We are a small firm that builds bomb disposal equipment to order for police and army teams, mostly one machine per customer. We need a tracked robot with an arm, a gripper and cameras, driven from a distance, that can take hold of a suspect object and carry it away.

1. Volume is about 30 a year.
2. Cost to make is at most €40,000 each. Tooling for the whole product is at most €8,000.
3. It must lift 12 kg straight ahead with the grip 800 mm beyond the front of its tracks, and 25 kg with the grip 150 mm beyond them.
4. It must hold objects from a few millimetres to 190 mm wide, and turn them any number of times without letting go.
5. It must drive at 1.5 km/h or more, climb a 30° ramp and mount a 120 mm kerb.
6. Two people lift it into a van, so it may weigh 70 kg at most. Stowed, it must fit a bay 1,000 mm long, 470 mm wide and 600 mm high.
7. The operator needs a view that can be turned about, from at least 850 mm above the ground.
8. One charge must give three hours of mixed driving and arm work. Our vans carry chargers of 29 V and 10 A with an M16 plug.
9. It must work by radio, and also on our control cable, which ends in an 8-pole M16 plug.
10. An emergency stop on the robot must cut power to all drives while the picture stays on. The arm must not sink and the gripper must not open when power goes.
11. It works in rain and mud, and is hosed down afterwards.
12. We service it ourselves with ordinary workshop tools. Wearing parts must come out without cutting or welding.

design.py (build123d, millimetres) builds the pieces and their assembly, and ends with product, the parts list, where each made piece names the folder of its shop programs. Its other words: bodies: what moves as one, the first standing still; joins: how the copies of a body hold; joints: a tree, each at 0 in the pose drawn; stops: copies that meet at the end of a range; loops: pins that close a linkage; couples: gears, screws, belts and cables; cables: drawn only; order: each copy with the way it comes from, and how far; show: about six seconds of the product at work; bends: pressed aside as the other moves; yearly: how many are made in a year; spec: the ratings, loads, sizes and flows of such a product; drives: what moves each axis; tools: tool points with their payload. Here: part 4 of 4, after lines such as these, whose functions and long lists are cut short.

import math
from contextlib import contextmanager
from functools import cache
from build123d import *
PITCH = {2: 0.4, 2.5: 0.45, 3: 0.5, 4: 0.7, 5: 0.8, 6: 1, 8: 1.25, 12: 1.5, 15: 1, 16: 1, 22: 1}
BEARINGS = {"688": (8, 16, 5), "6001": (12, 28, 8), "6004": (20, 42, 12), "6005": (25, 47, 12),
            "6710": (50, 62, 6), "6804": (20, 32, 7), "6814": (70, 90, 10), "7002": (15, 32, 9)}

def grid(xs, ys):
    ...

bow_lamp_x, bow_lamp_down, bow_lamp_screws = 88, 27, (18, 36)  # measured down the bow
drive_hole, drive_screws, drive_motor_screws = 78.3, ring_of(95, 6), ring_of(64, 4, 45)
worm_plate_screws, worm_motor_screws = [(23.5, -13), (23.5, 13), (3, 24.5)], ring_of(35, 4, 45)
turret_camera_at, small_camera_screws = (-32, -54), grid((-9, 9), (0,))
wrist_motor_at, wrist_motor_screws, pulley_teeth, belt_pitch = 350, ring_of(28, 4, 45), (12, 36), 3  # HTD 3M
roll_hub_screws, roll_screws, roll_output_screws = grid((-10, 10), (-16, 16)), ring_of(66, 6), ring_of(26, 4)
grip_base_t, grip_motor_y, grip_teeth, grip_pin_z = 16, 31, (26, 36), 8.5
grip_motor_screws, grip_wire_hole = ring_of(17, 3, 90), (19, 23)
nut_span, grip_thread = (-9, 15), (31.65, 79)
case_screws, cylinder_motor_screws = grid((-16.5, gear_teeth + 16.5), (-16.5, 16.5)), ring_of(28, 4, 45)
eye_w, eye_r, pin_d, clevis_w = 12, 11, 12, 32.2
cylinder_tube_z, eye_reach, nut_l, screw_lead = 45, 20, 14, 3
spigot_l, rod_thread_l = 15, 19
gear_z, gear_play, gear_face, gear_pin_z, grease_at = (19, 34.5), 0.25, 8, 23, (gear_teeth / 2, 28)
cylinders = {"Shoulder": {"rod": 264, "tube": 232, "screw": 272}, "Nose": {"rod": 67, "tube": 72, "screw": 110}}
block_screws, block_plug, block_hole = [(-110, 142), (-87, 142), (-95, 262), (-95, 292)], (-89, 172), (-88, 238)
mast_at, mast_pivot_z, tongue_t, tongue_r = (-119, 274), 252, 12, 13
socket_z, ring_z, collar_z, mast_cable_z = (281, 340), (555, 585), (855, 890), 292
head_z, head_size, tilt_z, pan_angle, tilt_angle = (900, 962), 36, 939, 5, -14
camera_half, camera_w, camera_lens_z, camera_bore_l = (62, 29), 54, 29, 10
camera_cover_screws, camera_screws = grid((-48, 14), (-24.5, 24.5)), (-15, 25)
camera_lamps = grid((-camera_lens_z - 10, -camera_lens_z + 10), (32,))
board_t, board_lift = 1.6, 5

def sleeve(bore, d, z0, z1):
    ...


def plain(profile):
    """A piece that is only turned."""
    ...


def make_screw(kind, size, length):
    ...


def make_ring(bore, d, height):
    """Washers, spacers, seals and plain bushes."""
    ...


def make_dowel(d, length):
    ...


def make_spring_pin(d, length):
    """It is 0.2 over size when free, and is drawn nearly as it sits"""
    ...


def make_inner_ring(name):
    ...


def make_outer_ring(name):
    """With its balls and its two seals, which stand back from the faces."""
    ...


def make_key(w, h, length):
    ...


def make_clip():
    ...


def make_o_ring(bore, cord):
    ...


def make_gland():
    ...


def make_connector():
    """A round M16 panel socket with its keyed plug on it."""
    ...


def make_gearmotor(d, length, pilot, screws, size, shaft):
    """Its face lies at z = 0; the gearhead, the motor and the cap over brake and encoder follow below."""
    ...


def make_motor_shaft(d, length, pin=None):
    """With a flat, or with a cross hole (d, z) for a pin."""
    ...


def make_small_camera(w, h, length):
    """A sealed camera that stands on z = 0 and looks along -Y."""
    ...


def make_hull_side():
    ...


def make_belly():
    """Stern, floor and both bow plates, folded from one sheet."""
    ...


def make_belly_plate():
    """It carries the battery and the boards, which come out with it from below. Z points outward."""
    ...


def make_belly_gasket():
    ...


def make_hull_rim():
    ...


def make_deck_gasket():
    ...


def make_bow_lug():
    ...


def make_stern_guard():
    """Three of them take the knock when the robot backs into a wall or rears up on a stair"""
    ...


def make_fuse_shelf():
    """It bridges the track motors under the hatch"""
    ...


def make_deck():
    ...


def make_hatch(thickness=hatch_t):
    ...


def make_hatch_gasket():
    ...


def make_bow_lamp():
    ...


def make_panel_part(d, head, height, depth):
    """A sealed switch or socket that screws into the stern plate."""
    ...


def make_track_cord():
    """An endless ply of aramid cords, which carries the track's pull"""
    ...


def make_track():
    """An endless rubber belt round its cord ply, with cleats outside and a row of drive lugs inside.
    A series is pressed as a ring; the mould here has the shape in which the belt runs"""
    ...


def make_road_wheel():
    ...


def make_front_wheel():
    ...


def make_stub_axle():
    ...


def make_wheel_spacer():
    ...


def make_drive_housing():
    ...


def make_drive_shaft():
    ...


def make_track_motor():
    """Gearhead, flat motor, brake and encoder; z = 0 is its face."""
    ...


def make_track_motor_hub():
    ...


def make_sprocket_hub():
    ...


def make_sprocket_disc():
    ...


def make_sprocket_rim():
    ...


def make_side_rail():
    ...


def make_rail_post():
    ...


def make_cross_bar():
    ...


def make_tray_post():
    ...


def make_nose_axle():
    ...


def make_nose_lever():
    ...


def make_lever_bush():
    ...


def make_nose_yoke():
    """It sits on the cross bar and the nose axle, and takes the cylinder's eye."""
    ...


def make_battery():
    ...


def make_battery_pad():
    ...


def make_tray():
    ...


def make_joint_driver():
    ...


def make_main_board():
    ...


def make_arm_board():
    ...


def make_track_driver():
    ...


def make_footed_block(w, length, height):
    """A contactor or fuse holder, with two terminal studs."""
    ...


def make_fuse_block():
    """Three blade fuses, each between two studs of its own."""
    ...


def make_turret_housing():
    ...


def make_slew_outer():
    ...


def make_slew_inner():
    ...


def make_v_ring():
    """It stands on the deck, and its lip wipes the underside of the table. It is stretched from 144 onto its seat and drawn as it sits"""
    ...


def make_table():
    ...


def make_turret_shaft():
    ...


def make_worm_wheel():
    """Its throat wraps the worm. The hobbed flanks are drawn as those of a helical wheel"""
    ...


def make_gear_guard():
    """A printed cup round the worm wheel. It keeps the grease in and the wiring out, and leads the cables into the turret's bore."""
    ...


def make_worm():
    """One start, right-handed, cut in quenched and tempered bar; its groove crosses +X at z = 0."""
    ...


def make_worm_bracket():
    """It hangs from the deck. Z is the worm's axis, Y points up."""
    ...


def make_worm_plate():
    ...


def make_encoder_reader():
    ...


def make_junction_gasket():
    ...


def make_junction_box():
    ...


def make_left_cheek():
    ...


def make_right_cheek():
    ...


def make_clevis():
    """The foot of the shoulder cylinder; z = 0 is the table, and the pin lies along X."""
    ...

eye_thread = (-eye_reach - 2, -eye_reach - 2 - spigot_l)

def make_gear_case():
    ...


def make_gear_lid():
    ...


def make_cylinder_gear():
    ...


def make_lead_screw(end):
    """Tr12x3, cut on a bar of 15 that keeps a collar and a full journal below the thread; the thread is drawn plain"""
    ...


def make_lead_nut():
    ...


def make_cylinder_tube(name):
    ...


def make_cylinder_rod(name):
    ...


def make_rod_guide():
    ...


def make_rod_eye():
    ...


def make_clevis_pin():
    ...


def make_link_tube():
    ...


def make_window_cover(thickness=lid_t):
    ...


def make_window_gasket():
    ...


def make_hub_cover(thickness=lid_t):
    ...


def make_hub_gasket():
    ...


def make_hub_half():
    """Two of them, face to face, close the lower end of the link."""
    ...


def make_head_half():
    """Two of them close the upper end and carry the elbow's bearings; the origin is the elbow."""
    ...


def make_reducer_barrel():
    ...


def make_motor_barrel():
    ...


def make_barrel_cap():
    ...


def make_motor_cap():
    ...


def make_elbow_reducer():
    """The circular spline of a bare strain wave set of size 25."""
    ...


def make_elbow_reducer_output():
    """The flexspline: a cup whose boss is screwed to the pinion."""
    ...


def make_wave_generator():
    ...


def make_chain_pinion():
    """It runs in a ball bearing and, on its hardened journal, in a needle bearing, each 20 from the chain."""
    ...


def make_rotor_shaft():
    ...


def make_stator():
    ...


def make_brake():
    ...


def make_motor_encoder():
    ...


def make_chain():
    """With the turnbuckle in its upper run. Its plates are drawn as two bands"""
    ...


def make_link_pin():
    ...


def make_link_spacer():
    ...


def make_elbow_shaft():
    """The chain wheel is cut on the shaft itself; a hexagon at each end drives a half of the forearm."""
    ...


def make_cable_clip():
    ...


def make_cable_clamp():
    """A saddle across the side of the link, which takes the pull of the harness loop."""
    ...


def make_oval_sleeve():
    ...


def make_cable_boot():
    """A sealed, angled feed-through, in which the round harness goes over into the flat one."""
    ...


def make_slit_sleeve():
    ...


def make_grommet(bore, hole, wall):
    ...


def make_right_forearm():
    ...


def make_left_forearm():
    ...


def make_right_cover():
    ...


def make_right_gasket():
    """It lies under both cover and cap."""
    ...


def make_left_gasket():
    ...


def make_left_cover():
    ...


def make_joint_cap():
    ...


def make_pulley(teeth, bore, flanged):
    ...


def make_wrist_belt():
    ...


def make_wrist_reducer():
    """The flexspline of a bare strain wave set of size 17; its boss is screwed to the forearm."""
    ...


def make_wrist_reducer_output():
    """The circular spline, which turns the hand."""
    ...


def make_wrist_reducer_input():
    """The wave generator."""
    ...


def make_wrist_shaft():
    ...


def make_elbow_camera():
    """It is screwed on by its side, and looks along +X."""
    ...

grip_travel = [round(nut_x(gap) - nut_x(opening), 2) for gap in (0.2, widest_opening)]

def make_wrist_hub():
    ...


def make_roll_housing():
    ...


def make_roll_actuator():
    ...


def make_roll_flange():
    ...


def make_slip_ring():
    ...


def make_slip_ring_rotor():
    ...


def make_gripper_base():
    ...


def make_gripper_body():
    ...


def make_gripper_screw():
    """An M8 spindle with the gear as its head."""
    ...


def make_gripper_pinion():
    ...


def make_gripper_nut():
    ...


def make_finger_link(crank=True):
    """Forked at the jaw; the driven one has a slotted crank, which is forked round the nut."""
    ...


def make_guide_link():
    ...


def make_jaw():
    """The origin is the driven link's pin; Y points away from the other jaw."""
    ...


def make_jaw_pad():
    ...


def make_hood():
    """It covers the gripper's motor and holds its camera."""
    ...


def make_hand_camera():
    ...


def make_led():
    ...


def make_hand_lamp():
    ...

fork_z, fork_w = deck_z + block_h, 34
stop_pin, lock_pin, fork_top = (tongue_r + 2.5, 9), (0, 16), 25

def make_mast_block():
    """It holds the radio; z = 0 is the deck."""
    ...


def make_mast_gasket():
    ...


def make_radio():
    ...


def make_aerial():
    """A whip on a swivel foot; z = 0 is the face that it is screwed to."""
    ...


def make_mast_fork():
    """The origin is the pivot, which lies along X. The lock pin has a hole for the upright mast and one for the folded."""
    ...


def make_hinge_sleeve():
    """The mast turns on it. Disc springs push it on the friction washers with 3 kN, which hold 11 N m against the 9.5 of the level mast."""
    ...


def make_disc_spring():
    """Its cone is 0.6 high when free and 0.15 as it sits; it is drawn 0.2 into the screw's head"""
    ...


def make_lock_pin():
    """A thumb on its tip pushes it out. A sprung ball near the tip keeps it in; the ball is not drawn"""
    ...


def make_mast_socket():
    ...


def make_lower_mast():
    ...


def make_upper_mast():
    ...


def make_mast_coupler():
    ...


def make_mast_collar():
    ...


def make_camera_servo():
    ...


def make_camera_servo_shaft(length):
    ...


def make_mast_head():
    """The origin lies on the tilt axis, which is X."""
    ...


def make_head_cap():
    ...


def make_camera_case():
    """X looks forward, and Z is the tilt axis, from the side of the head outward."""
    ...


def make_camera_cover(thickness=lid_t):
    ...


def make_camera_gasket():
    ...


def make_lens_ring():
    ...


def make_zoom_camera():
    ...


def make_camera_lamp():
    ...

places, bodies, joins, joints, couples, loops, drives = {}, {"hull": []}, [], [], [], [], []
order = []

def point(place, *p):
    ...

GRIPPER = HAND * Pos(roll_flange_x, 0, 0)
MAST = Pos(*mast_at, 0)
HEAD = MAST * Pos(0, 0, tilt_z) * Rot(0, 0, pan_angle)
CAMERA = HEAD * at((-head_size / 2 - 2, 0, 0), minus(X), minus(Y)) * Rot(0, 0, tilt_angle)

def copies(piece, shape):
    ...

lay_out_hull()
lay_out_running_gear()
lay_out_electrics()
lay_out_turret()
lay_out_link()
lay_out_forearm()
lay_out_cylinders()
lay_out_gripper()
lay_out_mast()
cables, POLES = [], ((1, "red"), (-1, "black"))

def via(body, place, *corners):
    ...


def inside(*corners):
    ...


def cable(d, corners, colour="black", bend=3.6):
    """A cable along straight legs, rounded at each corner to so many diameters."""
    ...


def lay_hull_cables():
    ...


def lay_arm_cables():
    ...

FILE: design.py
def lay_mast_cables():
    cable(5, inside((*block_plug, fork_z + 38), (*block_plug, fork_z + 56)) + via("mast", MAST, (46, -34, mast_cable_z - 10), (38, 0, mast_cable_z), (0, 0, mast_cable_z), (0, 0, collar_z[1] - 30)), bend=6)
    cable(3, via("head", HEAD, (0, 0, collar_z[1] - tilt_z - 9), (0, 0, -19), (23.4, 0, -19), (23.4, 0, 0), (12, 0, 0)))
    cable(3, via("camera", CAMERA, (0, 0, -10), (0, 0, 12)))
    # The lock pin's lanyard, from its head to a screw of the block
    pin = MAST * Pos(fork_w / 2, lock_pin[0], mast_pivot_z + lock_pin[1])
    cable(1.5, via("mast lock", pin, (3, 0, 0), (14, 0, 0)) + inside((-80, 284, 246), (-84, 292, 222), (*block_screws[3], fork_z + 6), (*block_screws[3], fork_z - 5)), "grey", 6)
    for (x, y), (pole, colour) in grid(camera_lamps, POLES):
        cable(1.2, via("camera", CAMERA, (camera_half[0] - 12, y, 1.5 * pole - x), (34, y, 1.5 * pole - x), (34, 19, 1.5 * pole - x)), colour)


lay_hull_cables()
lay_arm_cables()
lay_mast_cables()


# ======================================================== Pieces

ALU, SHEET_ALU, HARD_ALU = "aluminium 6061-T6", "aluminium 5052-H32", "aluminium 7075-T6"
STEEL, ALLOY_STEEL, CASE_STEEL = "steel C45", "alloy steel 42CrMo4", "case-hardening steel 16MnCr5"
OLIVE, BLACK, GREY, BROWN = "#8d8c45 paint", "#2b2725 paint", "#6b675f paint", "#4a3733 paint"
FOAM = ("foam", "black foam")  # closed-cell
STANDARDS = {"Cap": "ISO4762", "Button": "ISO7380", "Sunk": "ISO10642", "Set": "ISO4026"}


def buy(name, **facts):
    return {"bought": name, **facts}


def thread(is_male, size, start, end):
    return {"male": is_male, "d": size, "pitch": PITCH[size], "from": list(start), "to": list(end)}


def male(size, z0, z1):
    return thread(True, size, (0, 0, z0), (0, 0, z1))


def tapped(points, size, z0, z1):
    return [thread(False, size, (*p, z0), (*p, z1)) for p in points]


made = {
    "Belly": (SHEET_ALU, OLIVE),
    "Hull side": (SHEET_ALU, OLIVE),
    "Hull rim": (SHEET_ALU, OLIVE),
    "Bow lug": (SHEET_ALU, OLIVE),
    "Stern guard": (SHEET_ALU, OLIVE),
    "Fuse shelf": (SHEET_ALU, OLIVE),
    "Stub axle": (STEEL, "zinc steel"),
    "Rail post": (ALU, OLIVE),
    "Drive housing": (ALU, OLIVE),
    "Drive shaft": (STEEL, "zinc steel"),
    "Sprocket hub": (ALU, OLIVE),
    "Sprocket disc": ("acetal (POM)", "black plastic"),
    "Sprocket rim": (ALU, OLIVE),
    "Nose lever": (ALU, BLACK),
    "Nose yoke": (ALU, BLACK),
    "Cross bar": (ALLOY_STEEL, "blackened steel"),
    "Nose axle": (ALLOY_STEEL, "blackened steel"),
    "Road wheel": (ALU, OLIVE),
    "Wheel spacer": (ALU, "aluminium"),
    "Front wheel": (ALU, OLIVE),
    "Track": ("rubber NR", "#e4dcc2 rubber"),
    "Side rail": (ALU, OLIVE),
    "Deck gasket": ("rubber EPDM", "black rubber"),
    "Deck": (SHEET_ALU, OLIVE),
    "Turret housing": (ALU, GREY),
    "Turret table": (HARD_ALU, GREY),
    "Right cheek": (HARD_ALU, BLACK),
    "Left cheek": (HARD_ALU, BLACK),
    "Clevis": (HARD_ALU, BLACK),
    "Turret shaft": (ALU, "aluminium"),
    "Gear guard": ("PETG", "black plastic"),
    "Worm bracket": (ALU, "aluminium"),
    "Worm": (ALLOY_STEEL, "blackened steel"),

    "Worm plate": (ALU, "aluminium"),
    "Hatch gasket": ("rubber EPDM", "black rubber"),
    "Hatch": (SHEET_ALU, OLIVE),
    "Junction gasket": ("rubber EPDM", "black rubber"),
    "Junction box": (ALU, BLACK),
    "Belly gasket": ("rubber EPDM", "black rubber"),
    "Belly plate": (SHEET_ALU, OLIVE),
    "Tray post": (ALU, "aluminium"),
    "Battery pad": FOAM,
    "Tray": (SHEET_ALU, "aluminium"),
    "Joint driver": ("FR4", "green"),
    "Main board": ("FR4", "green"),
    "Arm board": ("FR4", "green"),
    "Link tube": (ALU, BLACK),
    "Hub half": (ALU, BLACK),
    "Elbow shaft": (ALLOY_STEEL, "blackened steel"),
    "Window cover": (ALU, BLACK),
    "Window gasket": FOAM,
    "Hub cover": (ALU, BLACK),
    "Hub gasket": FOAM,
    "Cable clamp": ("PETG", "black plastic"),
    "Head half": (ALU, BLACK),
    "Motor barrel": (ALU, BLACK),
    "Reducer barrel": (ALU, BLACK),
    "Chain pinion": (CASE_STEEL, "blackened steel"),
    "Rotor shaft": (ALLOY_STEEL, "blackened steel"),
    "Barrel cap": (ALU, GREY),
    "Motor cap": (ALU, BLACK),
    "Wrist hub": (ALU, BLACK),
    "Wrist shaft": (ALLOY_STEEL, "blackened steel"),
    "Right forearm": (ALU, GREY),
    "Left forearm": (ALU, GREY),
    "Joint cap": (ALU, GREY),
    "Right cover": (ALU, GREY),
    "Left cover": (ALU, GREY),
    "Right gasket": FOAM,
    "Left gasket": FOAM,
    "Gear lid": (ALU, BLACK),
    "Cylinder gear": (ALLOY_STEEL, "blackened steel"),
    "Gear case": (ALU, BLACK),
    "Shoulder rod": ("structural steel S355", "brass"),
    "Shoulder tube": (ALU, BROWN),
    "Rod guide": ("phosphor bronze", "bronze"),
    "Rod eye": (STEEL, "zinc steel"),
    "Clevis pin": (STEEL, "zinc steel"),
    "Link spacer": (ALU, "aluminium"),
    "Link pin": (ALLOY_STEEL, "zinc steel"),
    "Nose rod": ("structural steel S355", "brass"),
    "Nose tube": (ALU, BROWN),
    "Roll housing": (ALU, BLACK),
    "Gripper base": (ALU, BLACK),
    "Gripper body": (ALU, BLACK),
    "Gripper nut": ("phosphor bronze", "bronze"),
    "Gripper screw": (ALLOY_STEEL, "blackened steel"),
    "Gripper pinion": (ALLOY_STEEL, "blackened steel"),
    "Finger link": (ALLOY_STEEL, BLACK),
    "Guide link": (ALU, BLACK),
    "Jaw": (ALU, BLACK),
    "Jaw pad": ("rubber EPDM", "black rubber"),
    "Hood": (ALU, BLACK),
    "Mast gasket": ("rubber EPDM", "black rubber"),
    "Mast block": (ALU, OLIVE),
    "Mast fork": (ALU, BROWN),
    "Hinge sleeve": (STEEL, "zinc steel"),
    "Mast socket": (ALU, BROWN),
    "Lower mast": (ALU, BROWN),
    "Mast coupler": (ALU, BROWN),
    "Upper mast": (ALU, BROWN),
    "Mast collar": (ALU, BROWN),
    "Mast head": (ALU, BROWN),
    "Head cap": (ALU, BROWN),
    "Camera case": (ALU, BLACK),
    "Lens ring": (ALU, BLACK),
    "Camera cover": (ALU, GREY),
    "Camera gasket": FOAM,
}
ELBOW_SET = "strain wave reducer, bare set of three parts, size 25, 160:1, 140 N m mean and 229 at peak"
WRIST_SET = "strain wave reducer, bare set of three parts, size 17, 120:1, 51 N m mean and 70 at peak"
bought = {
    "Bow lamp": buy("sealed LED headlamp 24 V 5 W", finish="aluminium", grams=60, threads=tapped([(0, -s) for s in bow_lamp_screws], 4, 0, 8)),
    "Gland": buy("GLAND M12", finish="nickel"),
    "Stop button": buy("latching stop button 22 mm, 24 V 3 A, IP67", finish="red plastic", grams=45, threads=[male(22, 0, -6)]),
    "Main switch": buy("main switch 22 mm, 32 V 50 A, IP67", finish="black plastic", grams=60, threads=[male(22, 0, -6)]),
    "Charge socket": buy("charging socket M16 with cap and blocking diode, 29 V 10 A", finish="nickel", grams=25, threads=[male(16, 0, -6)]),
    "Tether socket": buy("control cable socket M16 with cap, 8 poles", finish="nickel", grams=25, threads=[male(16, 0, -6)]),
    "Large washer M8": buy("washer ISO 7093 M8", finish="steel"),
    "Key 5x18": buy("parallel key DIN 6885 A 5x5x18", finish="steel"),
    "Shaft seal": buy("rotary shaft seal 20x35x7 NBR", finish="black rubber", grams=6, material="rubber NBR"),
    "Key 6x22": buy("parallel key DIN 6885 A 6x6x22", finish="steel"),
    "Track motor": buy("brushless motor 24 V 200 W, planetary gearhead 44:1 with hollow shaft, with spring brake and encoder", finish="black paint", grams=2150, threads=tapped(drive_motor_screws, 5, 0, -13)),
    "Track motor hub": buy("brushless motor 24 V 200 W, planetary gearhead 44:1 with hollow shaft, with spring brake and encoder", finish="steel", grams=100),
    "Sealing washer": buy("bonded sealing washer M5, steel and NBR", finish="steel"),
    "O ring": buy("ORING 81x2"),
    "Lever bush": buy("flanged plain bush 25x28x12, sintered bronze", finish="bronze", material="sintered bronze"),
    "Large washer M6": buy("washer ISO 7093 M6", finish="steel"),
    "Slewing ring outer": buy("crossed roller bearing 55x120x15, sealed, with plain mounting holes in both rings", finish="steel", grams=590),
    "Slewing ring inner": buy("crossed roller bearing 55x120x15, sealed, with plain mounting holes in both rings", finish="steel", grams=410),
    "V ring": buy("V-ring seal 160 L NBR", finish="black rubber", grams=16, material="rubber NBR"),
    "Turret O ring": buy("ORING 153x2"),
    "Track cord": buy("endless rubberised aramid cord ply 52x1, 20 kN", finish="#c9a83c fabric", grams=95, material="rubber NR"),
    "Worm wheel": buy("throated worm wheel, tin bronze, module 2, 50 teeth, for one start at diameter 25, bored and drilled", finish="bronze", grams=880, material="phosphor bronze"),
    "Dowel 5x16": buy("ISO2338 5x16"),
    "Driving camera": buy("sealed wide-angle camera 12 V 2 W", finish="#6a6f7a paint", grams=70, threads=tapped(small_camera_screws, 3, 0, 7)),
    "Encoder ring": buy("absolute magnetic ring encoder, ring 80 with reader", finish="dark grey plastic", grams=30),
    "Encoder reader": buy("absolute magnetic ring encoder, ring 80 with reader", finish="black plastic", grams=10),
    "Turret motor": buy("brushless motor 24 V 60 W, planetary gearhead 30:1, with spring brake and encoder", finish="black paint", grams=890, threads=tapped(worm_motor_screws, 3, 0, -7.5)),
    "Turret motor shaft": buy("brushless motor 24 V 60 W, planetary gearhead 30:1, with spring brake and encoder", finish="steel"),
    "Small grommet": buy("rubber grommet for a hole of 9", finish="black rubber", grams=1, material="rubber EPDM"),
    "Sleeve 3x7x5": buy("rubber cable sleeve 3x7x5", finish="black rubber", material="rubber EPDM"),
    "Connector": buy("circular connector M16, 12 poles, keyed, socket with plug", finish="nickel", grams=35, threads=[male(16, 0, -5)]),
    "Tool socket": buy("accessory socket M16 with cap, 6 poles", finish="nickel", grams=22, threads=[male(16, 0, -6)]),
    "Battery": buy("lithium iron phosphate battery 25.6 V 35 Ah with protection board and thermistor", finish="#27508f plastic", grams=8200),
    "Board spacer": buy("nylon spacer 6x3.2x5", finish="white plastic", material="PA6"),
    "Track driver": buy("dual brushless motor driver 24 V 2 x 25 A with CAN and brake outputs", finish="aluminium", grams=150),
    "Contactor": buy("contactor 24 V 100 A", finish="black plastic", grams=190),
    "Fuse holder": buy("fuse holder with 50 A fuse", finish="black plastic", grams=40),
    "Fuse block": buy("block for three blade fuses with separate studs: 25 A, 10 A, 5 A", finish="black plastic", grams=45),
    "Needle bearing": buy("drawn cup needle bearing HK 4012, 40x47x12", finish="steel", grams=30),
    "Sleeve 5x8x8": buy("rubber cable sleeve 5x8x8", finish="black rubber", material="rubber EPDM"),
    "Slit sleeve": buy("rubber sleeve 9x6 for flat cable 2x7.5", finish="black rubber", material="rubber EPDM"),
    "Oval sleeve": buy("oval rubber cable sleeve 7x15x13", finish="black rubber", material="rubber EPDM"),
    "Grommet": buy("sealed angled cable boot for a hole of 16", finish="black rubber", grams=4, material="rubber EPDM"),
    "Cable clip": buy("cable clip 6 mm", finish="black plastic", grams=2, material="PA6"),
    "Elbow reducer": buy(ELBOW_SET, finish="steel", grams=190),
    "Elbow reducer output": buy(ELBOW_SET, finish="steel", grams=70),
    "Wave generator": buy(ELBOW_SET, finish="steel", grams=160),
    "Chain": buy("sealed roller chain 520, 38 kN, with turnbuckle M10", finish="blackened steel", grams=1250),
    "Brake": buy("spring brake 24 V 6 W, 1 N m", finish="black paint", grams=80),
    "Brake disc": buy("spring brake 24 V 6 W, 1 N m", finish="steel", grams=18),
    "Elbow rotor": buy("frameless brushless motor 70x18, slow winding 0.3 N m/A, 24 V, 1.25 N m at 4.2 A", finish="steel", grams=90),
    "Elbow stator": buy("frameless brushless motor 70x18, slow winding 0.3 N m/A, 24 V, 1.25 N m at 4.2 A", finish="copper", grams=250),
    "Large washer M4": buy("washer ISO 7093 M4", finish="steel"),
    "Motor encoder": buy("magnetic multi-turn encoder 24 mm, 3.3 V", finish="black plastic", grams=8),
    "Encoder magnet": buy("magnetic multi-turn encoder 24 mm, 3.3 V", finish="steel", grams=2),
    "Wrist reducer": buy(WRIST_SET, finish="steel", grams=30),
    "Wrist reducer output": buy(WRIST_SET, finish="steel", grams=65),
    "Wrist reducer input": buy(WRIST_SET, finish="steel", grams=55),
    "Wrist motor": buy("brushless motor 24 V 100 W, 0.2 N m, with spring brake and multi-turn encoder", finish="black paint", grams=380, threads=tapped(wrist_motor_screws, 3, 0, -7.5)),
    "Wrist motor shaft": buy("brushless motor 24 V 100 W, 0.2 N m, with spring brake and multi-turn encoder", finish="steel"),
    "Motor pulley": buy("toothed pulley HTD 3M, 12 teeth, flanged, bore 5 with flat", finish="aluminium", grams=2),
    "Reducer pulley": buy("toothed pulley HTD 3M, 36 teeth, bore 8 with flat", finish="aluminium", grams=17),
    "Wrist belt": buy("toothed belt HTD 273-3M-6", finish="black rubber", grams=5, material="rubber CR"),
    "Dowel 4x12": buy("ISO2338 4x12"),
    "Elbow camera": buy("sealed camera with hood 12 V 2 W", finish="#8b8788 paint", grams=60, threads=tapped(small_camera_screws, 3, 0, 7)),
    "Cylinder motor": buy("brushless motor 24 V 150 W, planetary gearhead 26:1, cross-drilled shaft, with spring brake and multi-turn encoder", finish="black paint", grams=610, threads=tapped(cylinder_motor_screws, 3, 0, -7.5)),
    "Cylinder motor shaft": buy("brushless motor 24 V 150 W, planetary gearhead 26:1, cross-drilled shaft, with spring brake and multi-turn encoder", finish="steel"),
    "Shoulder lead screw": buy("lead screw Tr12x3 with collar, journal and bronze nut, 257 long", finish="steel", grams=190),
    "Shoulder lead nut": buy("lead screw Tr12x3 with collar, journal and bronze nut, 257 long", finish="bronze", grams=28, threads=[male(15, nut_l, nut_l + spigot_l)]),
    "Spring pin 4x22": buy("coiled spring pin ISO 8748 4x22", finish="steel", material="spring steel"),
    "Screw bush": buy("plain bush 15x17x6, sintered bronze", finish="bronze", material="sintered bronze"),
    "Pull bearing": buy("needle thrust bearing AXK 1528 with two washers", finish="steel", grams=10),
    "Eye bush": buy("plain bush 12x14x12, sintered bronze", finish="bronze", material="sintered bronze"),
    "Thrust bearing": buy("needle thrust bearing AXK 1024 with two washers", finish="steel", grams=8),
    "Clip": buy("DIN6799 9"),
    "Nose lead screw": buy("lead screw Tr12x3 with collar, journal and bronze nut, 95 long", finish="steel", grams=70),
    "Nose lead nut": buy("lead screw Tr12x3 with collar, journal and bronze nut, 95 long", finish="bronze", grams=28, threads=[male(15, nut_l, nut_l + spigot_l)]),
    "Roll actuator": buy("hollow-shaft servo actuator 24 V 20 W, strain wave 100:1, with brake, encoder and CAN driver", finish="black paint", grams=520),
    "Roll flange": buy("hollow-shaft servo actuator 24 V 20 W, strain wave 100:1, with brake, encoder and CAN driver", finish="steel", grams=90, threads=tapped(roll_output_screws, 4, 8, -2)),
    "Slip ring": buy("capsule slip ring 12.5 mm, 12 ways, 2 A", finish="black plastic", grams=6),
    "Slip ring rotor": buy("capsule slip ring 12.5 mm, 12 ways, 2 A", finish="black plastic", grams=2),
    "Sleeve 3x4.5x12": buy("rubber cable sleeve 3x4.5x12", finish="black rubber", material="rubber EPDM"),
    "Spindle bush": buy("plain bush 8x10x8, sintered bronze", finish="bronze", material="sintered bronze"),
    "Spindle thrust bearing": buy("needle thrust bearing AXK 0821 with two washers", finish="steel", grams=5),
    "Gripper motor": buy("brushless motor 24 V 30 W, planetary gearhead 111:1, cross-drilled shaft, with encoder", finish="black paint", grams=120, threads=tapped(grip_motor_screws, 2, 0, -5)),
    "Gripper motor shaft": buy("brushless motor 24 V 30 W, planetary gearhead 111:1, cross-drilled shaft, with encoder", finish="steel"),
    "Spring pin 2x12": buy("coiled spring pin ISO 8748 2x12", finish="steel", material="spring steel"),
    "Dowel 6x45": buy("ISO2338 6x45"),
    "Dowel 5x36": buy("hardened dowel pin ISO 8734 A 5x36", finish="steel", material="bearing steel 100Cr6"),
    "Dowel 6x36": buy("ISO2338 6x36"),
    "Hand lamp": buy("sealed LED work lamp 12 V 2 W", finish="#d9622b plastic", grams=10),
    "Hand camera": buy("board camera 22x22, 12 V 1 W", finish="black plastic", grams=12),
    "LED": buy("LED 5", finish="clear"),
    "Dowel 5x32": buy("ISO2338 5x32"),
    "Radio": buy("radio modem for video and control, 12 V 6 W", finish="aluminium", grams=45),
    "Sleeve 2.5x6x8": buy("rubber cable sleeve 2.5x6x8", finish="black rubber", material="rubber EPDM"),
    "Aerial": buy("whip aerial with swivel foot", finish="black plastic", grams=45, threads=[male(8, 0, -6)]),
    "Sleeve 5x9x8": buy("rubber cable sleeve 5x9x8", finish="black rubber", material="rubber EPDM"),
    "Friction washer": buy("friction washer 12x23x1, moulded brake lining", finish="dark grey plastic", material="bakelite"),
    "Disc spring": buy("disc spring DIN 2093 20x8.2x0.8", finish="blackened steel", material="spring steel", flexible=True),
    "Lock pin": buy("detent pin 8 x 34 with sprung ball and lanyard, stainless", finish="blackened steel", grams=20),
    "Pan servo": buy("hollow-shaft servo actuator 24 V 3 W, 1 N m, with encoder and CAN driver", finish="black paint", grams=55),
    "Pan shaft": buy("hollow-shaft servo actuator 24 V 3 W, 1 N m, with encoder and CAN driver", finish="steel", grams=15),
    "Tilt servo": buy("hollow-shaft servo actuator 24 V 3 W, 1 N m, with encoder and CAN driver", finish="black paint", grams=55),
    "Tilt shaft": buy("hollow-shaft servo actuator 24 V 3 W, 1 N m, with encoder and CAN driver", finish="steel", grams=15),
    "Zoom camera": buy("zoom camera block 10x, 12 V 4 W", finish="black plastic", grams=140, threads=[thread(False, 3, (x, 9 - camera_half[1], camera_lens_z), (x, 16 - camera_half[1], camera_lens_z)) for x in camera_screws]),
    "Window": buy("glass disc 41x2", finish="clear", grams=7, material="glass"),
    "Camera lamp": buy("sealed LED lamp 11 mm, 12 V 1 W", finish="white plastic", grams=4),
}
pieces = {name: {"folder": name.lower().replace(" ", "_"), "material": material, "finish": finish} for name, (material, finish) in made.items()} | bought
pieces |= {name: buy(f"BEARING {name.split()[1]}") for name in places if name.startswith("Bearing")}
pieces |= {name: buy(f"{STANDARDS[name.split()[0]]} {name.split()[2]}") for name in places if name.split()[0] in STANDARDS and " screw M" in name}
for size, kind, weights in (("6710", "sealed", (12, 22)), ("6814", "sealed", (45, 95)), ("7002", "angular contact", (10, 22))):
    for ring, grams in zip(("inner", "outer"), weights):
        pieces[f"Bearing {size} {ring} ring"] = buy(f"{kind} ball bearing {size}, " + "x".join(map(str, BEARINGS[size])), finish="steel", grams=grams)
for name, sizes in cylinders.items():
    pieces[f"{name} rod"]["threads"] = [thread(False, 15, (0, 0, z0), (0, 0, z1)) for z0, z1 in ((0, rod_thread_l), (sizes["rod"], sizes["rod"] - rod_thread_l))]
pieces["Rod eye"]["threads"] = [male(15, *eye_thread)]
pieces["Gripper screw"]["threads"] = [male(8, *grip_thread)]
pieces["Gripper nut"]["threads"] = [thread(False, 8, *((x, 0, 0) for x in nut_span))]

if __name__ == "__main__":
    assembly = Compound(children=[
        *copies("Belly", make_belly()),  # Belly
        *copies("Hull side", make_hull_side()),  # Hull side
        *copies("Hull rim", make_hull_rim()),  # Hull rim
        *copies("Bow lug", make_bow_lug()),  # Bow lug
        *copies("Stern guard", make_stern_guard()),  # Stern guard
        *copies("Fuse shelf", make_fuse_shelf()),  # Fuse shelf
        *copies("Stub axle", make_stub_axle()),  # Stub axle
        *copies("Rail post", make_rail_post()),  # Rail post
        *copies("Drive housing", make_drive_housing()),  # Drive housing
        *copies("Drive shaft", make_drive_shaft()),  # Drive shaft
        *copies("Sprocket hub", make_sprocket_hub()),  # Sprocket hub
        *copies("Sprocket disc", make_sprocket_disc()),  # Sprocket disc
        *copies("Sprocket rim", make_sprocket_rim()),  # Sprocket rim
        *copies("Nose lever", make_nose_lever()),  # Nose lever
        *copies("Nose yoke", make_nose_yoke()),  # Nose yoke
        *copies("Cross bar", make_cross_bar()),  # Cross bar
        *copies("Nose axle", make_nose_axle()),  # Nose axle
        *copies("Road wheel", make_road_wheel()),  # Road wheel
        *copies("Wheel spacer", make_wheel_spacer()),  # Wheel spacer
        *copies("Front wheel", make_front_wheel()),  # Front wheel
        *copies("Track", make_track()),  # Track
        *copies("Side rail", make_side_rail()),  # Side rail
        *copies("Deck gasket", make_deck_gasket()),  # Deck gasket
        *copies("Deck", make_deck()),  # Deck
        *copies("Turret housing", make_turret_housing()),  # Turret housing
        *copies("Turret table", make_table()),  # Turret table
        *copies("Right cheek", make_right_cheek()),  # Right cheek
        *copies("Left cheek", make_left_cheek()),  # Left cheek
        *copies("Clevis", make_clevis()),  # Clevis
        *copies("Turret shaft", make_turret_shaft()),  # Turret shaft
        *copies("Gear guard", make_gear_guard()),  # Gear guard
        *copies("Worm bracket", make_worm_bracket()),  # Worm bracket
        *copies("Worm", make_worm()),  # Worm
        *copies("Worm plate", make_worm_plate()),  # Worm plate
        *copies("Hatch gasket", make_hatch_gasket()),  # Hatch gasket
        *copies("Hatch", make_hatch()),  # Hatch
        *copies("Junction gasket", make_junction_gasket()),  # Junction gasket
        *copies("Junction box", make_junction_box()),  # Junction box
        *copies("Belly gasket", make_belly_gasket()),  # Belly gasket
        *copies("Belly plate", make_belly_plate()),  # Belly plate
        *copies("Tray post", make_tray_post()),  # Tray post
        *copies("Battery pad", make_battery_pad()),  # Battery pad
        *copies("Tray", make_tray()),  # Tray
        *copies("Joint driver", make_joint_driver()),  # Joint driver
        *copies("Main board", make_main_board()),  # Main board
        *copies("Arm board", make_arm_board()),  # Arm board
        *copies("Link tube", make_link_tube()),  # Link tube
        *copies("Hub half", make_hub_half()),  # Hub half
        *copies("Elbow shaft", make_elbow_shaft()),  # Elbow shaft
        *copies("Window cover", make_window_cover()),  # Window cover
        *copies("Window gasket", make_window_gasket()),  # Window gasket
        *copies("Hub cover", make_hub_cover()),  # Hub cover
        *copies("Hub gasket", make_hub_gasket()),  # Hub gasket
        *copies("Cable clamp", make_cable_clamp()),  # Cable clamp
        *copies("Head half", make_head_half()),  # Head half
        *copies("Motor barrel", make_motor_barrel()),  # Motor barrel
        *copies("Reducer barrel", make_reducer_barrel()),  # Reducer barrel
        *copies("Chain pinion", make_chain_pinion()),  # Chain pinion
        *copies("Rotor shaft", make_rotor_shaft()),  # Rotor shaft
        *copies("Barrel cap", make_barrel_cap()),  # Barrel cap
        *copies("Motor cap", make_motor_cap()),  # Motor cap
        *copies("Wrist hub", make_wrist_hub()),  # Wrist hub
        *copies("Wrist shaft", make_wrist_shaft()),  # Wrist shaft
        *copies("Right forearm", make_right_forearm()),  # Right forearm
        *copies("Left forearm", make_left_forearm()),  # Left forearm
        *copies("Joint cap", make_joint_cap()),  # Joint cap
        *copies("Right cover", make_right_cover()),  # Right cover
        *copies("Left cover", make_left_cover()),  # Left cover
        *copies("Right gasket", make_right_gasket()),  # Right gasket
        *copies("Left gasket", make_left_gasket()),  # Left gasket
        *copies("Gear lid", make_gear_lid()),  # Gear lid
        *copies("Cylinder gear", make_cylinder_gear()),  # Cylinder gear
        *copies("Gear case", make_gear_case()),  # Gear case
        *copies("Shoulder rod", make_cylinder_rod("Shoulder")),  # Shoulder rod
        *copies("Shoulder tube", make_cylinder_tube("Shoulder")),  # Shoulder tube
        *copies("Rod guide", make_rod_guide()),  # Rod guide
        *copies("Rod eye", make_rod_eye()),  # Rod eye
        *copies("Clevis pin", make_clevis_pin()),  # Clevis pin
        *copies("Link spacer", make_link_spacer()),  # Link spacer
        *copies("Link pin", make_link_pin()),  # Link pin
        *copies("Nose rod", make_cylinder_rod("Nose")),  # Nose rod
        *copies("Nose tube", make_cylinder_tube("Nose")),  # Nose tube
        *copies("Roll housing", make_roll_housing()),  # Roll housing
        *copies("Gripper base", make_gripper_base()),  # Gripper base
        *copies("Gripper body", make_gripper_body()),  # Gripper body
        *copies("Gripper nut", make_gripper_nut()),  # Gripper nut
        *copies("Gripper screw", make_gripper_screw()),  # Gripper screw
        *copies("Gripper pinion", make_gripper_pinion()),  # Gripper pinion
        *copies("Finger link", make_finger_link()),  # Finger link
        *copies("Guide link", make_guide_link()),  # Guide link
        *copies("Jaw", make_jaw()),  # Jaw
        *copies("Jaw pad", make_jaw_pad()),  # Jaw pad
        *copies("Hood", make_hood()),  # Hood
        *copies("Mast gasket", make_mast_gasket()),  # Mast gasket
        *copies("Mast block", make_mast_block()),  # Mast block
        *copies("Mast fork", make_mast_fork()),  # Mast fork
        *copies("Hinge sleeve", make_hinge_sleeve()),  # Hinge sleeve
        *copies("Mast socket", make_mast_socket()),  # Mast socket
        *copies("Lower mast", make_lower_mast()),  # Lower mast
        *copies("Mast coupler", make_mast_coupler()),  # Mast coupler
        *copies("Upper mast", make_upper_mast()),  # Upper mast
        *copies("Mast collar", make_mast_collar()),  # Mast collar
        *copies("Mast head", make_mast_head()),  # Mast head
        *copies("Head cap", make_head_cap()),  # Head cap
        *copies("Camera case", make_camera_case()),  # Camera case
        *copies("Lens ring", make_lens_ring()),  # Lens ring
        *copies("Camera cover", make_camera_cover()),  # Camera cover
        *copies("Camera gasket", make_camera_gasket()),  # Camera gasket
        *copies("Bow lamp", make_bow_lamp()),  # Bow lamp
        *copies("Gland", make_gland()),  # Gland
        *copies("Stop button", make_panel_part(22, 30, 16, 26)),  # Stop button
        *copies("Main switch", make_panel_part(22, 24, 13, 24)),  # Main switch
        *copies("Charge socket", make_panel_part(16, 18, 13, 14)),  # Charge socket
        *copies("Tether socket", make_panel_part(16, 18, 13, 14)),  # Tether socket
        *copies("Large washer M8", make_ring(8.4, 24, 2)),  # Large washer M8
        *copies("Key 5x18", make_key(5, 5, 18)),  # Key 5x18
        *copies("Shaft seal", make_ring(19.9, 35.04, 7)),  # Shaft seal
        *copies("Key 6x22", make_key(6, 6, 22)),  # Key 6x22
        *copies("Track motor", make_track_motor()),  # Track motor
        *copies("Track motor hub", make_track_motor_hub()),  # Track motor hub
        *copies("Sealing washer", make_ring(5.2, 9.2, 1)),  # Sealing washer
        *copies("O ring", make_o_ring(81, 2)),  # O ring
        *copies("Lever bush", make_lever_bush()),  # Lever bush
        *copies("Large washer M6", make_ring(6.4, 18, 1.6)),  # Large washer M6
        *copies("Slewing ring outer", make_slew_outer()),  # Slewing ring outer
        *copies("Slewing ring inner", make_slew_inner()),  # Slewing ring inner
        *copies("V ring", make_v_ring()),  # V ring
        *copies("Turret O ring", make_o_ring(153, 2)),  # Turret O ring
        *copies("Track cord", make_track_cord()),  # Track cord
        *copies("Worm wheel", make_worm_wheel()),  # Worm wheel
        *copies("Dowel 5x16", make_dowel(5, 16)),  # Dowel 5x16
        *copies("Driving camera", make_small_camera(40, 32, 30)),  # Driving camera
        *copies("Encoder ring", make_ring(80.06, 86, 6)),  # Encoder ring
        *copies("Encoder reader", make_encoder_reader()),  # Encoder reader
        *copies("Turret motor", make_gearmotor(42, 124, 21.96, worm_motor_screws, 3, 8)),  # Turret motor
        *copies("Turret motor shaft", make_motor_shaft(7.98, 29)),  # Turret motor shaft
        *copies("Small grommet", make_grommet(5, 9, 3)),  # Small grommet
        *copies("Sleeve 3x7x5", make_ring(3, 7.2, 5)),  # Sleeve 3x7x5
        *copies("Connector", make_connector()),  # Connector
        *copies("Tool socket", make_panel_part(16, 18, 13, 10)),  # Tool socket
        *copies("Battery", make_battery()),  # Battery
        *copies("Board spacer", make_ring(3.2, 6, board_lift)),  # Board spacer
        *copies("Track driver", make_track_driver()),  # Track driver
        *copies("Contactor", make_footed_block(34, 42, 36)),  # Contactor
        *copies("Fuse holder", make_footed_block(18, 42, 12)),  # Fuse holder
        *copies("Fuse block", make_fuse_block()),  # Fuse block
        *copies("Needle bearing", make_ring(40.03, 47, 12)),  # Needle bearing
        *copies("Sleeve 5x8x8", make_ring(5, 8.2, 8)),  # Sleeve 5x8x8
        *copies("Slit sleeve", make_slit_sleeve()),  # Slit sleeve
        *copies("Oval sleeve", make_oval_sleeve()),  # Oval sleeve
        *copies("Grommet", make_cable_boot()),  # Grommet
        *copies("Cable clip", make_cable_clip()),  # Cable clip
        *copies("Elbow reducer", make_elbow_reducer()),  # Elbow reducer
        *copies("Elbow reducer output", make_elbow_reducer_output()),  # Elbow reducer output
        *copies("Wave generator", make_wave_generator()),  # Wave generator
        *copies("Chain", make_chain()),  # Chain
        *copies("Brake", make_brake()),  # Brake
        *copies("Brake disc", plain(sleeve(8.02, 31, 33, 38))),  # Brake disc
        *copies("Elbow rotor", make_ring(30.02, 43, 17)),  # Elbow rotor
        *copies("Elbow stator", make_stator()),  # Elbow stator
        *copies("Large washer M4", make_ring(4.3, 12, 1)),  # Large washer M4
        *copies("Motor encoder", make_motor_encoder()),  # Motor encoder
        *copies("Encoder magnet", plain(sleeve(8.05, 14, 70, 73))),  # Encoder magnet
        *copies("Wrist reducer", make_wrist_reducer()),  # Wrist reducer
        *copies("Wrist reducer output", make_wrist_reducer_output()),  # Wrist reducer output
        *copies("Wrist reducer input", make_wrist_reducer_input()),  # Wrist reducer input
        *copies("Wrist motor", make_gearmotor(52, 45, 17.96, wrist_motor_screws, 3, 5)),  # Wrist motor
        *copies("Wrist motor shaft", make_motor_shaft(5, 13)),  # Wrist motor shaft
        *copies("Motor pulley", make_pulley(pulley_teeth[0], 5, True)),  # Motor pulley
        *copies("Reducer pulley", make_pulley(pulley_teeth[1], 8, False)),  # Reducer pulley
        *copies("Wrist belt", make_wrist_belt()),  # Wrist belt
        *copies("Dowel 4x12", make_dowel(4, 12)),  # Dowel 4x12
        *copies("Elbow camera", make_elbow_camera()),  # Elbow camera
        *copies("Cylinder motor", make_gearmotor(36, 100, 17.96, cylinder_motor_screws, 3, 10)),  # Cylinder motor
        *copies("Cylinder motor shaft", make_motor_shaft(9.98, 22.5, (4, 41 - gear_pin_z))),  # Cylinder motor shaft
        *copies("Shoulder lead screw", make_lead_screw(cylinders["Shoulder"]["screw"])),  # Shoulder lead screw
        *copies("Shoulder lead nut", make_lead_nut()),  # Shoulder lead nut
        *copies("Spring pin 4x22", make_spring_pin(4, 22)),  # Spring pin 4x22
        *copies("Screw bush", make_ring(15.04, 17.02, 6)),  # Screw bush
        *copies("Pull bearing", make_ring(15.1, 28, 4)),  # Pull bearing
        *copies("Eye bush", make_ring(12.02, 14.02, eye_w)),  # Eye bush
        *copies("Thrust bearing", make_ring(10.1, 24, 4)),  # Thrust bearing
        *copies("Clip", make_clip()),  # Clip
        *copies("Nose lead screw", make_lead_screw(cylinders["Nose"]["screw"])),  # Nose lead screw
        *copies("Nose lead nut", make_lead_nut()),  # Nose lead nut
        *copies("Roll actuator", make_roll_actuator()),  # Roll actuator
        *copies("Roll flange", make_roll_flange()),  # Roll flange
        *copies("Slip ring", make_slip_ring()),  # Slip ring
        *copies("Slip ring rotor", make_slip_ring_rotor()),  # Slip ring rotor
        *copies("Sleeve 3x4.5x12", make_ring(3, 4.7, 12)),  # Sleeve 3x4.5x12
        *copies("Spindle bush", make_ring(8.04, 10.02, 8)),  # Spindle bush
        *copies("Spindle thrust bearing", make_ring(8.1, 21, 4)),  # Spindle thrust bearing
        *copies("Gripper motor", make_gearmotor(22, 50, 9.96, grip_motor_screws, 2, 6)),  # Gripper motor
        *copies("Gripper motor shaft", make_motor_shaft(5.98, 15.5, (2, grip_base_t + 6 - grip_pin_z))),  # Gripper motor shaft
        *copies("Spring pin 2x12", make_spring_pin(2, 12)),  # Spring pin 2x12
        *copies("Dowel 6x45", make_dowel(6, 45)),  # Dowel 6x45
        *copies("Dowel 5x36", make_dowel(5, 36)),  # Dowel 5x36
        *copies("Dowel 6x36", make_dowel(6, 36)),  # Dowel 6x36
        *copies("Hand lamp", make_hand_lamp()),  # Hand lamp
        *copies("Hand camera", make_hand_camera()),  # Hand camera
        *copies("LED", make_led()),  # LED
        *copies("Dowel 5x32", make_dowel(5, 32)),  # Dowel 5x32
        *copies("Radio", make_radio()),  # Radio
        *copies("Sleeve 2.5x6x8", make_ring(2.5, 6.2, 8)),  # Sleeve 2.5x6x8
        *copies("Aerial", make_aerial()),  # Aerial
        *copies("Sleeve 5x9x8", make_ring(5, 9.2, 8)),  # Sleeve 5x9x8
        *copies("Friction washer", make_ring(12.1, 23, 1)),  # Friction washer
        *copies("Disc spring", make_disc_spring()),  # Disc spring
        *copies("Lock pin", make_lock_pin()),  # Lock pin
        *copies("Pan servo", make_camera_servo()),  # Pan servo
        *copies("Pan shaft", make_camera_servo_shaft(20)),  # Pan shaft
        *copies("Tilt servo", make_camera_servo()),  # Tilt servo
        *copies("Tilt shaft", make_camera_servo_shaft(10)),  # Tilt shaft
        *copies("Zoom camera", make_zoom_camera()),  # Zoom camera
        *copies("Window", make_ring(0, 41, 2)),  # Window
        *copies("Camera lamp", make_camera_lamp()),  # Camera lamp
        *copies("Bearing 6001 inner ring", make_inner_ring("6001")),  # Bearing 6001 inner ring
        *copies("Bearing 6001 outer ring", make_outer_ring("6001")),  # Bearing 6001 outer ring
        *copies("Bearing 6004 inner ring", make_inner_ring("6004")),  # Bearing 6004 inner ring
        *copies("Bearing 6004 outer ring", make_outer_ring("6004")),  # Bearing 6004 outer ring
        *copies("Bearing 6005 inner ring", make_inner_ring("6005")),  # Bearing 6005 inner ring
        *copies("Bearing 6005 outer ring", make_outer_ring("6005")),  # Bearing 6005 outer ring
        *copies("Bearing 6710 inner ring", make_inner_ring("6710")),  # Bearing 6710 inner ring
        *copies("Bearing 6710 outer ring", make_outer_ring("6710")),  # Bearing 6710 outer ring
        *copies("Bearing 6804 inner ring", make_inner_ring("6804")),  # Bearing 6804 inner ring
        *copies("Bearing 6804 outer ring", make_outer_ring("6804")),  # Bearing 6804 outer ring
        *copies("Bearing 6814 inner ring", make_inner_ring("6814")),  # Bearing 6814 inner ring
        *copies("Bearing 6814 outer ring", make_outer_ring("6814")),  # Bearing 6814 outer ring
        *copies("Bearing 688 inner ring", make_inner_ring("688")),  # Bearing 688 inner ring
        *copies("Bearing 688 outer ring", make_outer_ring("688")),  # Bearing 688 outer ring
        *copies("Bearing 7002 inner ring", make_inner_ring("7002")),  # Bearing 7002 inner ring
        *copies("Bearing 7002 outer ring", make_outer_ring("7002")),  # Bearing 7002 outer ring
        *copies("Button screw M3x10", make_screw("Button", 3, 10)),  # Button screw M3x10
        *copies("Button screw M3x12", make_screw("Button", 3, 12)),  # Button screw M3x12
        *copies("Button screw M3x14", make_screw("Button", 3, 14)),  # Button screw M3x14
        *copies("Button screw M3x16", make_screw("Button", 3, 16)),  # Button screw M3x16
        *copies("Button screw M3x20", make_screw("Button", 3, 20)),  # Button screw M3x20
        *copies("Button screw M3x5", make_screw("Button", 3, 5)),  # Button screw M3x5
        *copies("Button screw M3x6", make_screw("Button", 3, 6)),  # Button screw M3x6
        *copies("Button screw M3x8", make_screw("Button", 3, 8)),  # Button screw M3x8
        *copies("Button screw M4x10", make_screw("Button", 4, 10)),  # Button screw M4x10
        *copies("Button screw M4x8", make_screw("Button", 4, 8)),  # Button screw M4x8
        *copies("Button screw M5x10", make_screw("Button", 5, 10)),  # Button screw M5x10
        *copies("Button screw M6x12", make_screw("Button", 6, 12)),  # Button screw M6x12
        *copies("Button screw M6x35", make_screw("Button", 6, 35)),  # Button screw M6x35
        *copies("Button screw M8x16", make_screw("Button", 8, 16)),  # Button screw M8x16
        *copies("Button screw M8x20", make_screw("Button", 8, 20)),  # Button screw M8x20
        *copies("Button screw M8x40", make_screw("Button", 8, 40)),  # Button screw M8x40
        *copies("Cap screw M2x8", make_screw("Cap", 2, 8)),  # Cap screw M2x8
        *copies("Cap screw M3x12", make_screw("Cap", 3, 12)),  # Cap screw M3x12
        *copies("Cap screw M3x16", make_screw("Cap", 3, 16)),  # Cap screw M3x16
        *copies("Cap screw M3x25", make_screw("Cap", 3, 25)),  # Cap screw M3x25
        *copies("Cap screw M3x30", make_screw("Cap", 3, 30)),  # Cap screw M3x30
        *copies("Cap screw M3x35", make_screw("Cap", 3, 35)),  # Cap screw M3x35
        *copies("Cap screw M4x14", make_screw("Cap", 4, 14)),  # Cap screw M4x14
        *copies("Cap screw M4x16", make_screw("Cap", 4, 16)),  # Cap screw M4x16
        *copies("Cap screw M4x20", make_screw("Cap", 4, 20)),  # Cap screw M4x20
        *copies("Cap screw M4x25", make_screw("Cap", 4, 25)),  # Cap screw M4x25
        *copies("Cap screw M4x40", make_screw("Cap", 4, 40)),  # Cap screw M4x40
        *copies("Cap screw M5x12", make_screw("Cap", 5, 12)),  # Cap screw M5x12
        *copies("Cap screw M5x14", make_screw("Cap", 5, 14)),  # Cap screw M5x14
        *copies("Cap screw M5x20", make_screw("Cap", 5, 20)),  # Cap screw M5x20
        *copies("Cap screw M5x25", make_screw("Cap", 5, 25)),  # Cap screw M5x25
        *copies("Cap screw M5x30", make_screw("Cap", 5, 30)),  # Cap screw M5x30
        *copies("Cap screw M5x50", make_screw("Cap", 5, 50)),  # Cap screw M5x50
        *copies("Cap screw M5x60", make_screw("Cap", 5, 60)),  # Cap screw M5x60
        *copies("Cap screw M6x12", make_screw("Cap", 6, 12)),  # Cap screw M6x12
        *copies("Cap screw M6x30", make_screw("Cap", 6, 30)),  # Cap screw M6x30
        *copies("Set screw M4x10", make_screw("Set", 4, 10)),  # Set screw M4x10
        *copies("Set screw M4x20", make_screw("Set", 4, 20)),  # Set screw M4x20
        *copies("Set screw M4x5", make_screw("Set", 4, 5)),  # Set screw M4x5
        *copies("Set screw M5x6", make_screw("Set", 5, 6)),  # Set screw M5x6
        *copies("Sunk screw M3x10", make_screw("Sunk", 3, 10)),  # Sunk screw M3x10
        *copies("Sunk screw M3x12", make_screw("Sunk", 3, 12)),  # Sunk screw M3x12
        *copies("Sunk screw M3x14", make_screw("Sunk", 3, 14)),  # Sunk screw M3x14
        *copies("Sunk screw M3x20", make_screw("Sunk", 3, 20)),  # Sunk screw M3x20
        *copies("Sunk screw M4x10", make_screw("Sunk", 4, 10)),  # Sunk screw M4x10
        *copies("Sunk screw M4x12", make_screw("Sunk", 4, 12)),  # Sunk screw M4x12
        *copies("Sunk screw M4x14", make_screw("Sunk", 4, 14)),  # Sunk screw M4x14
        *copies("Sunk screw M5x12", make_screw("Sunk", 5, 12)),  # Sunk screw M5x12
        *copies("Sunk screw M5x16", make_screw("Sunk", 5, 16)),  # Sunk screw M5x16
        *copies("Sunk screw M6x14", make_screw("Sunk", 6, 14)),  # Sunk screw M6x14
        *copies("Sunk screw M6x25", make_screw("Sunk", 6, 25)),  # Sunk screw M6x25
        *copies("Sunk screw M6x30", make_screw("Sunk", 6, 30)),  # Sunk screw M6x30
        *copies("Sunk screw M8x25", make_screw("Sunk", 8, 25)),  # Sunk screw M8x25
    ])

# Load chart in kg, at three quarters of what tips the robot; more than 12 only with the hand hanging. The controller keeps to it: it works the load out
# from the shoulder's current and the joints' angles, watches the tilt sensor, and stops any slew, reach or lift of the nose that would leave the chart.
# Reach from the turret's axis               1230   1000    730    550
# within 30 degrees of ahead, nose down        12     12     12     25
# to 120 degrees, or with the nose raised     3.5    6.5     12     16
# further astern                                0      2    5.5     10
product = {
    "name": "Tracked bomb disposal robot",
    "yearly": 30,
    "pieces": pieces,
    "bodies": bodies,
    "joins": joins,
    "joints": joints,
    "loops": loops,
    "couples": couples,
    "drives": drives,
    "stops": [{"joint": "mast", "at": 0, "between": ["Mast socket-1", "Dowel 5x32-1"]}, {"joint": "mast", "at": 90, "between": ["Mast socket-1", "Mast fork-1"]}],
    "bends": [[f"{part}-{n}", wheel] for n, wheel in ((1, "Road wheel-1"), (2, "Road wheel-4")) for part in ("Track", "Track cord")],  # the front spans of the tracks swing with the nose
    "tools": [{"on": "Gripper body-1", "at": point(GRIPPER, 196, 0, 0), "payload_kg": 12}],  # at full reach ahead; elsewhere by the load chart
    "cables": cables,
    "order": order,
    "show": [{"move": {"right track": 360, "left track": 360, "nose": 6, "pan": 50, "tilt": -10}, "seconds": 1.5},
             {"move": {"nose": 0, "pan": -5, "shoulder": -26, "elbow": 5, "wrist": -12, "grip": round(grip_travel[1], 1) - 0.1}, "seconds": 1.5},
             {"move": {"grip": round(grip_travel[0] / 2, 1)}, "seconds": 0.8},
             {"move": {"shoulder": 35, "elbow": -45, "wrist": 10, "turret": 60, "roll": 90, "pan": 45, "tilt": 10}, "seconds": 2}],
    "spec": {"grams": 62000, "volts": 25.6, "run_hours": 3},
}
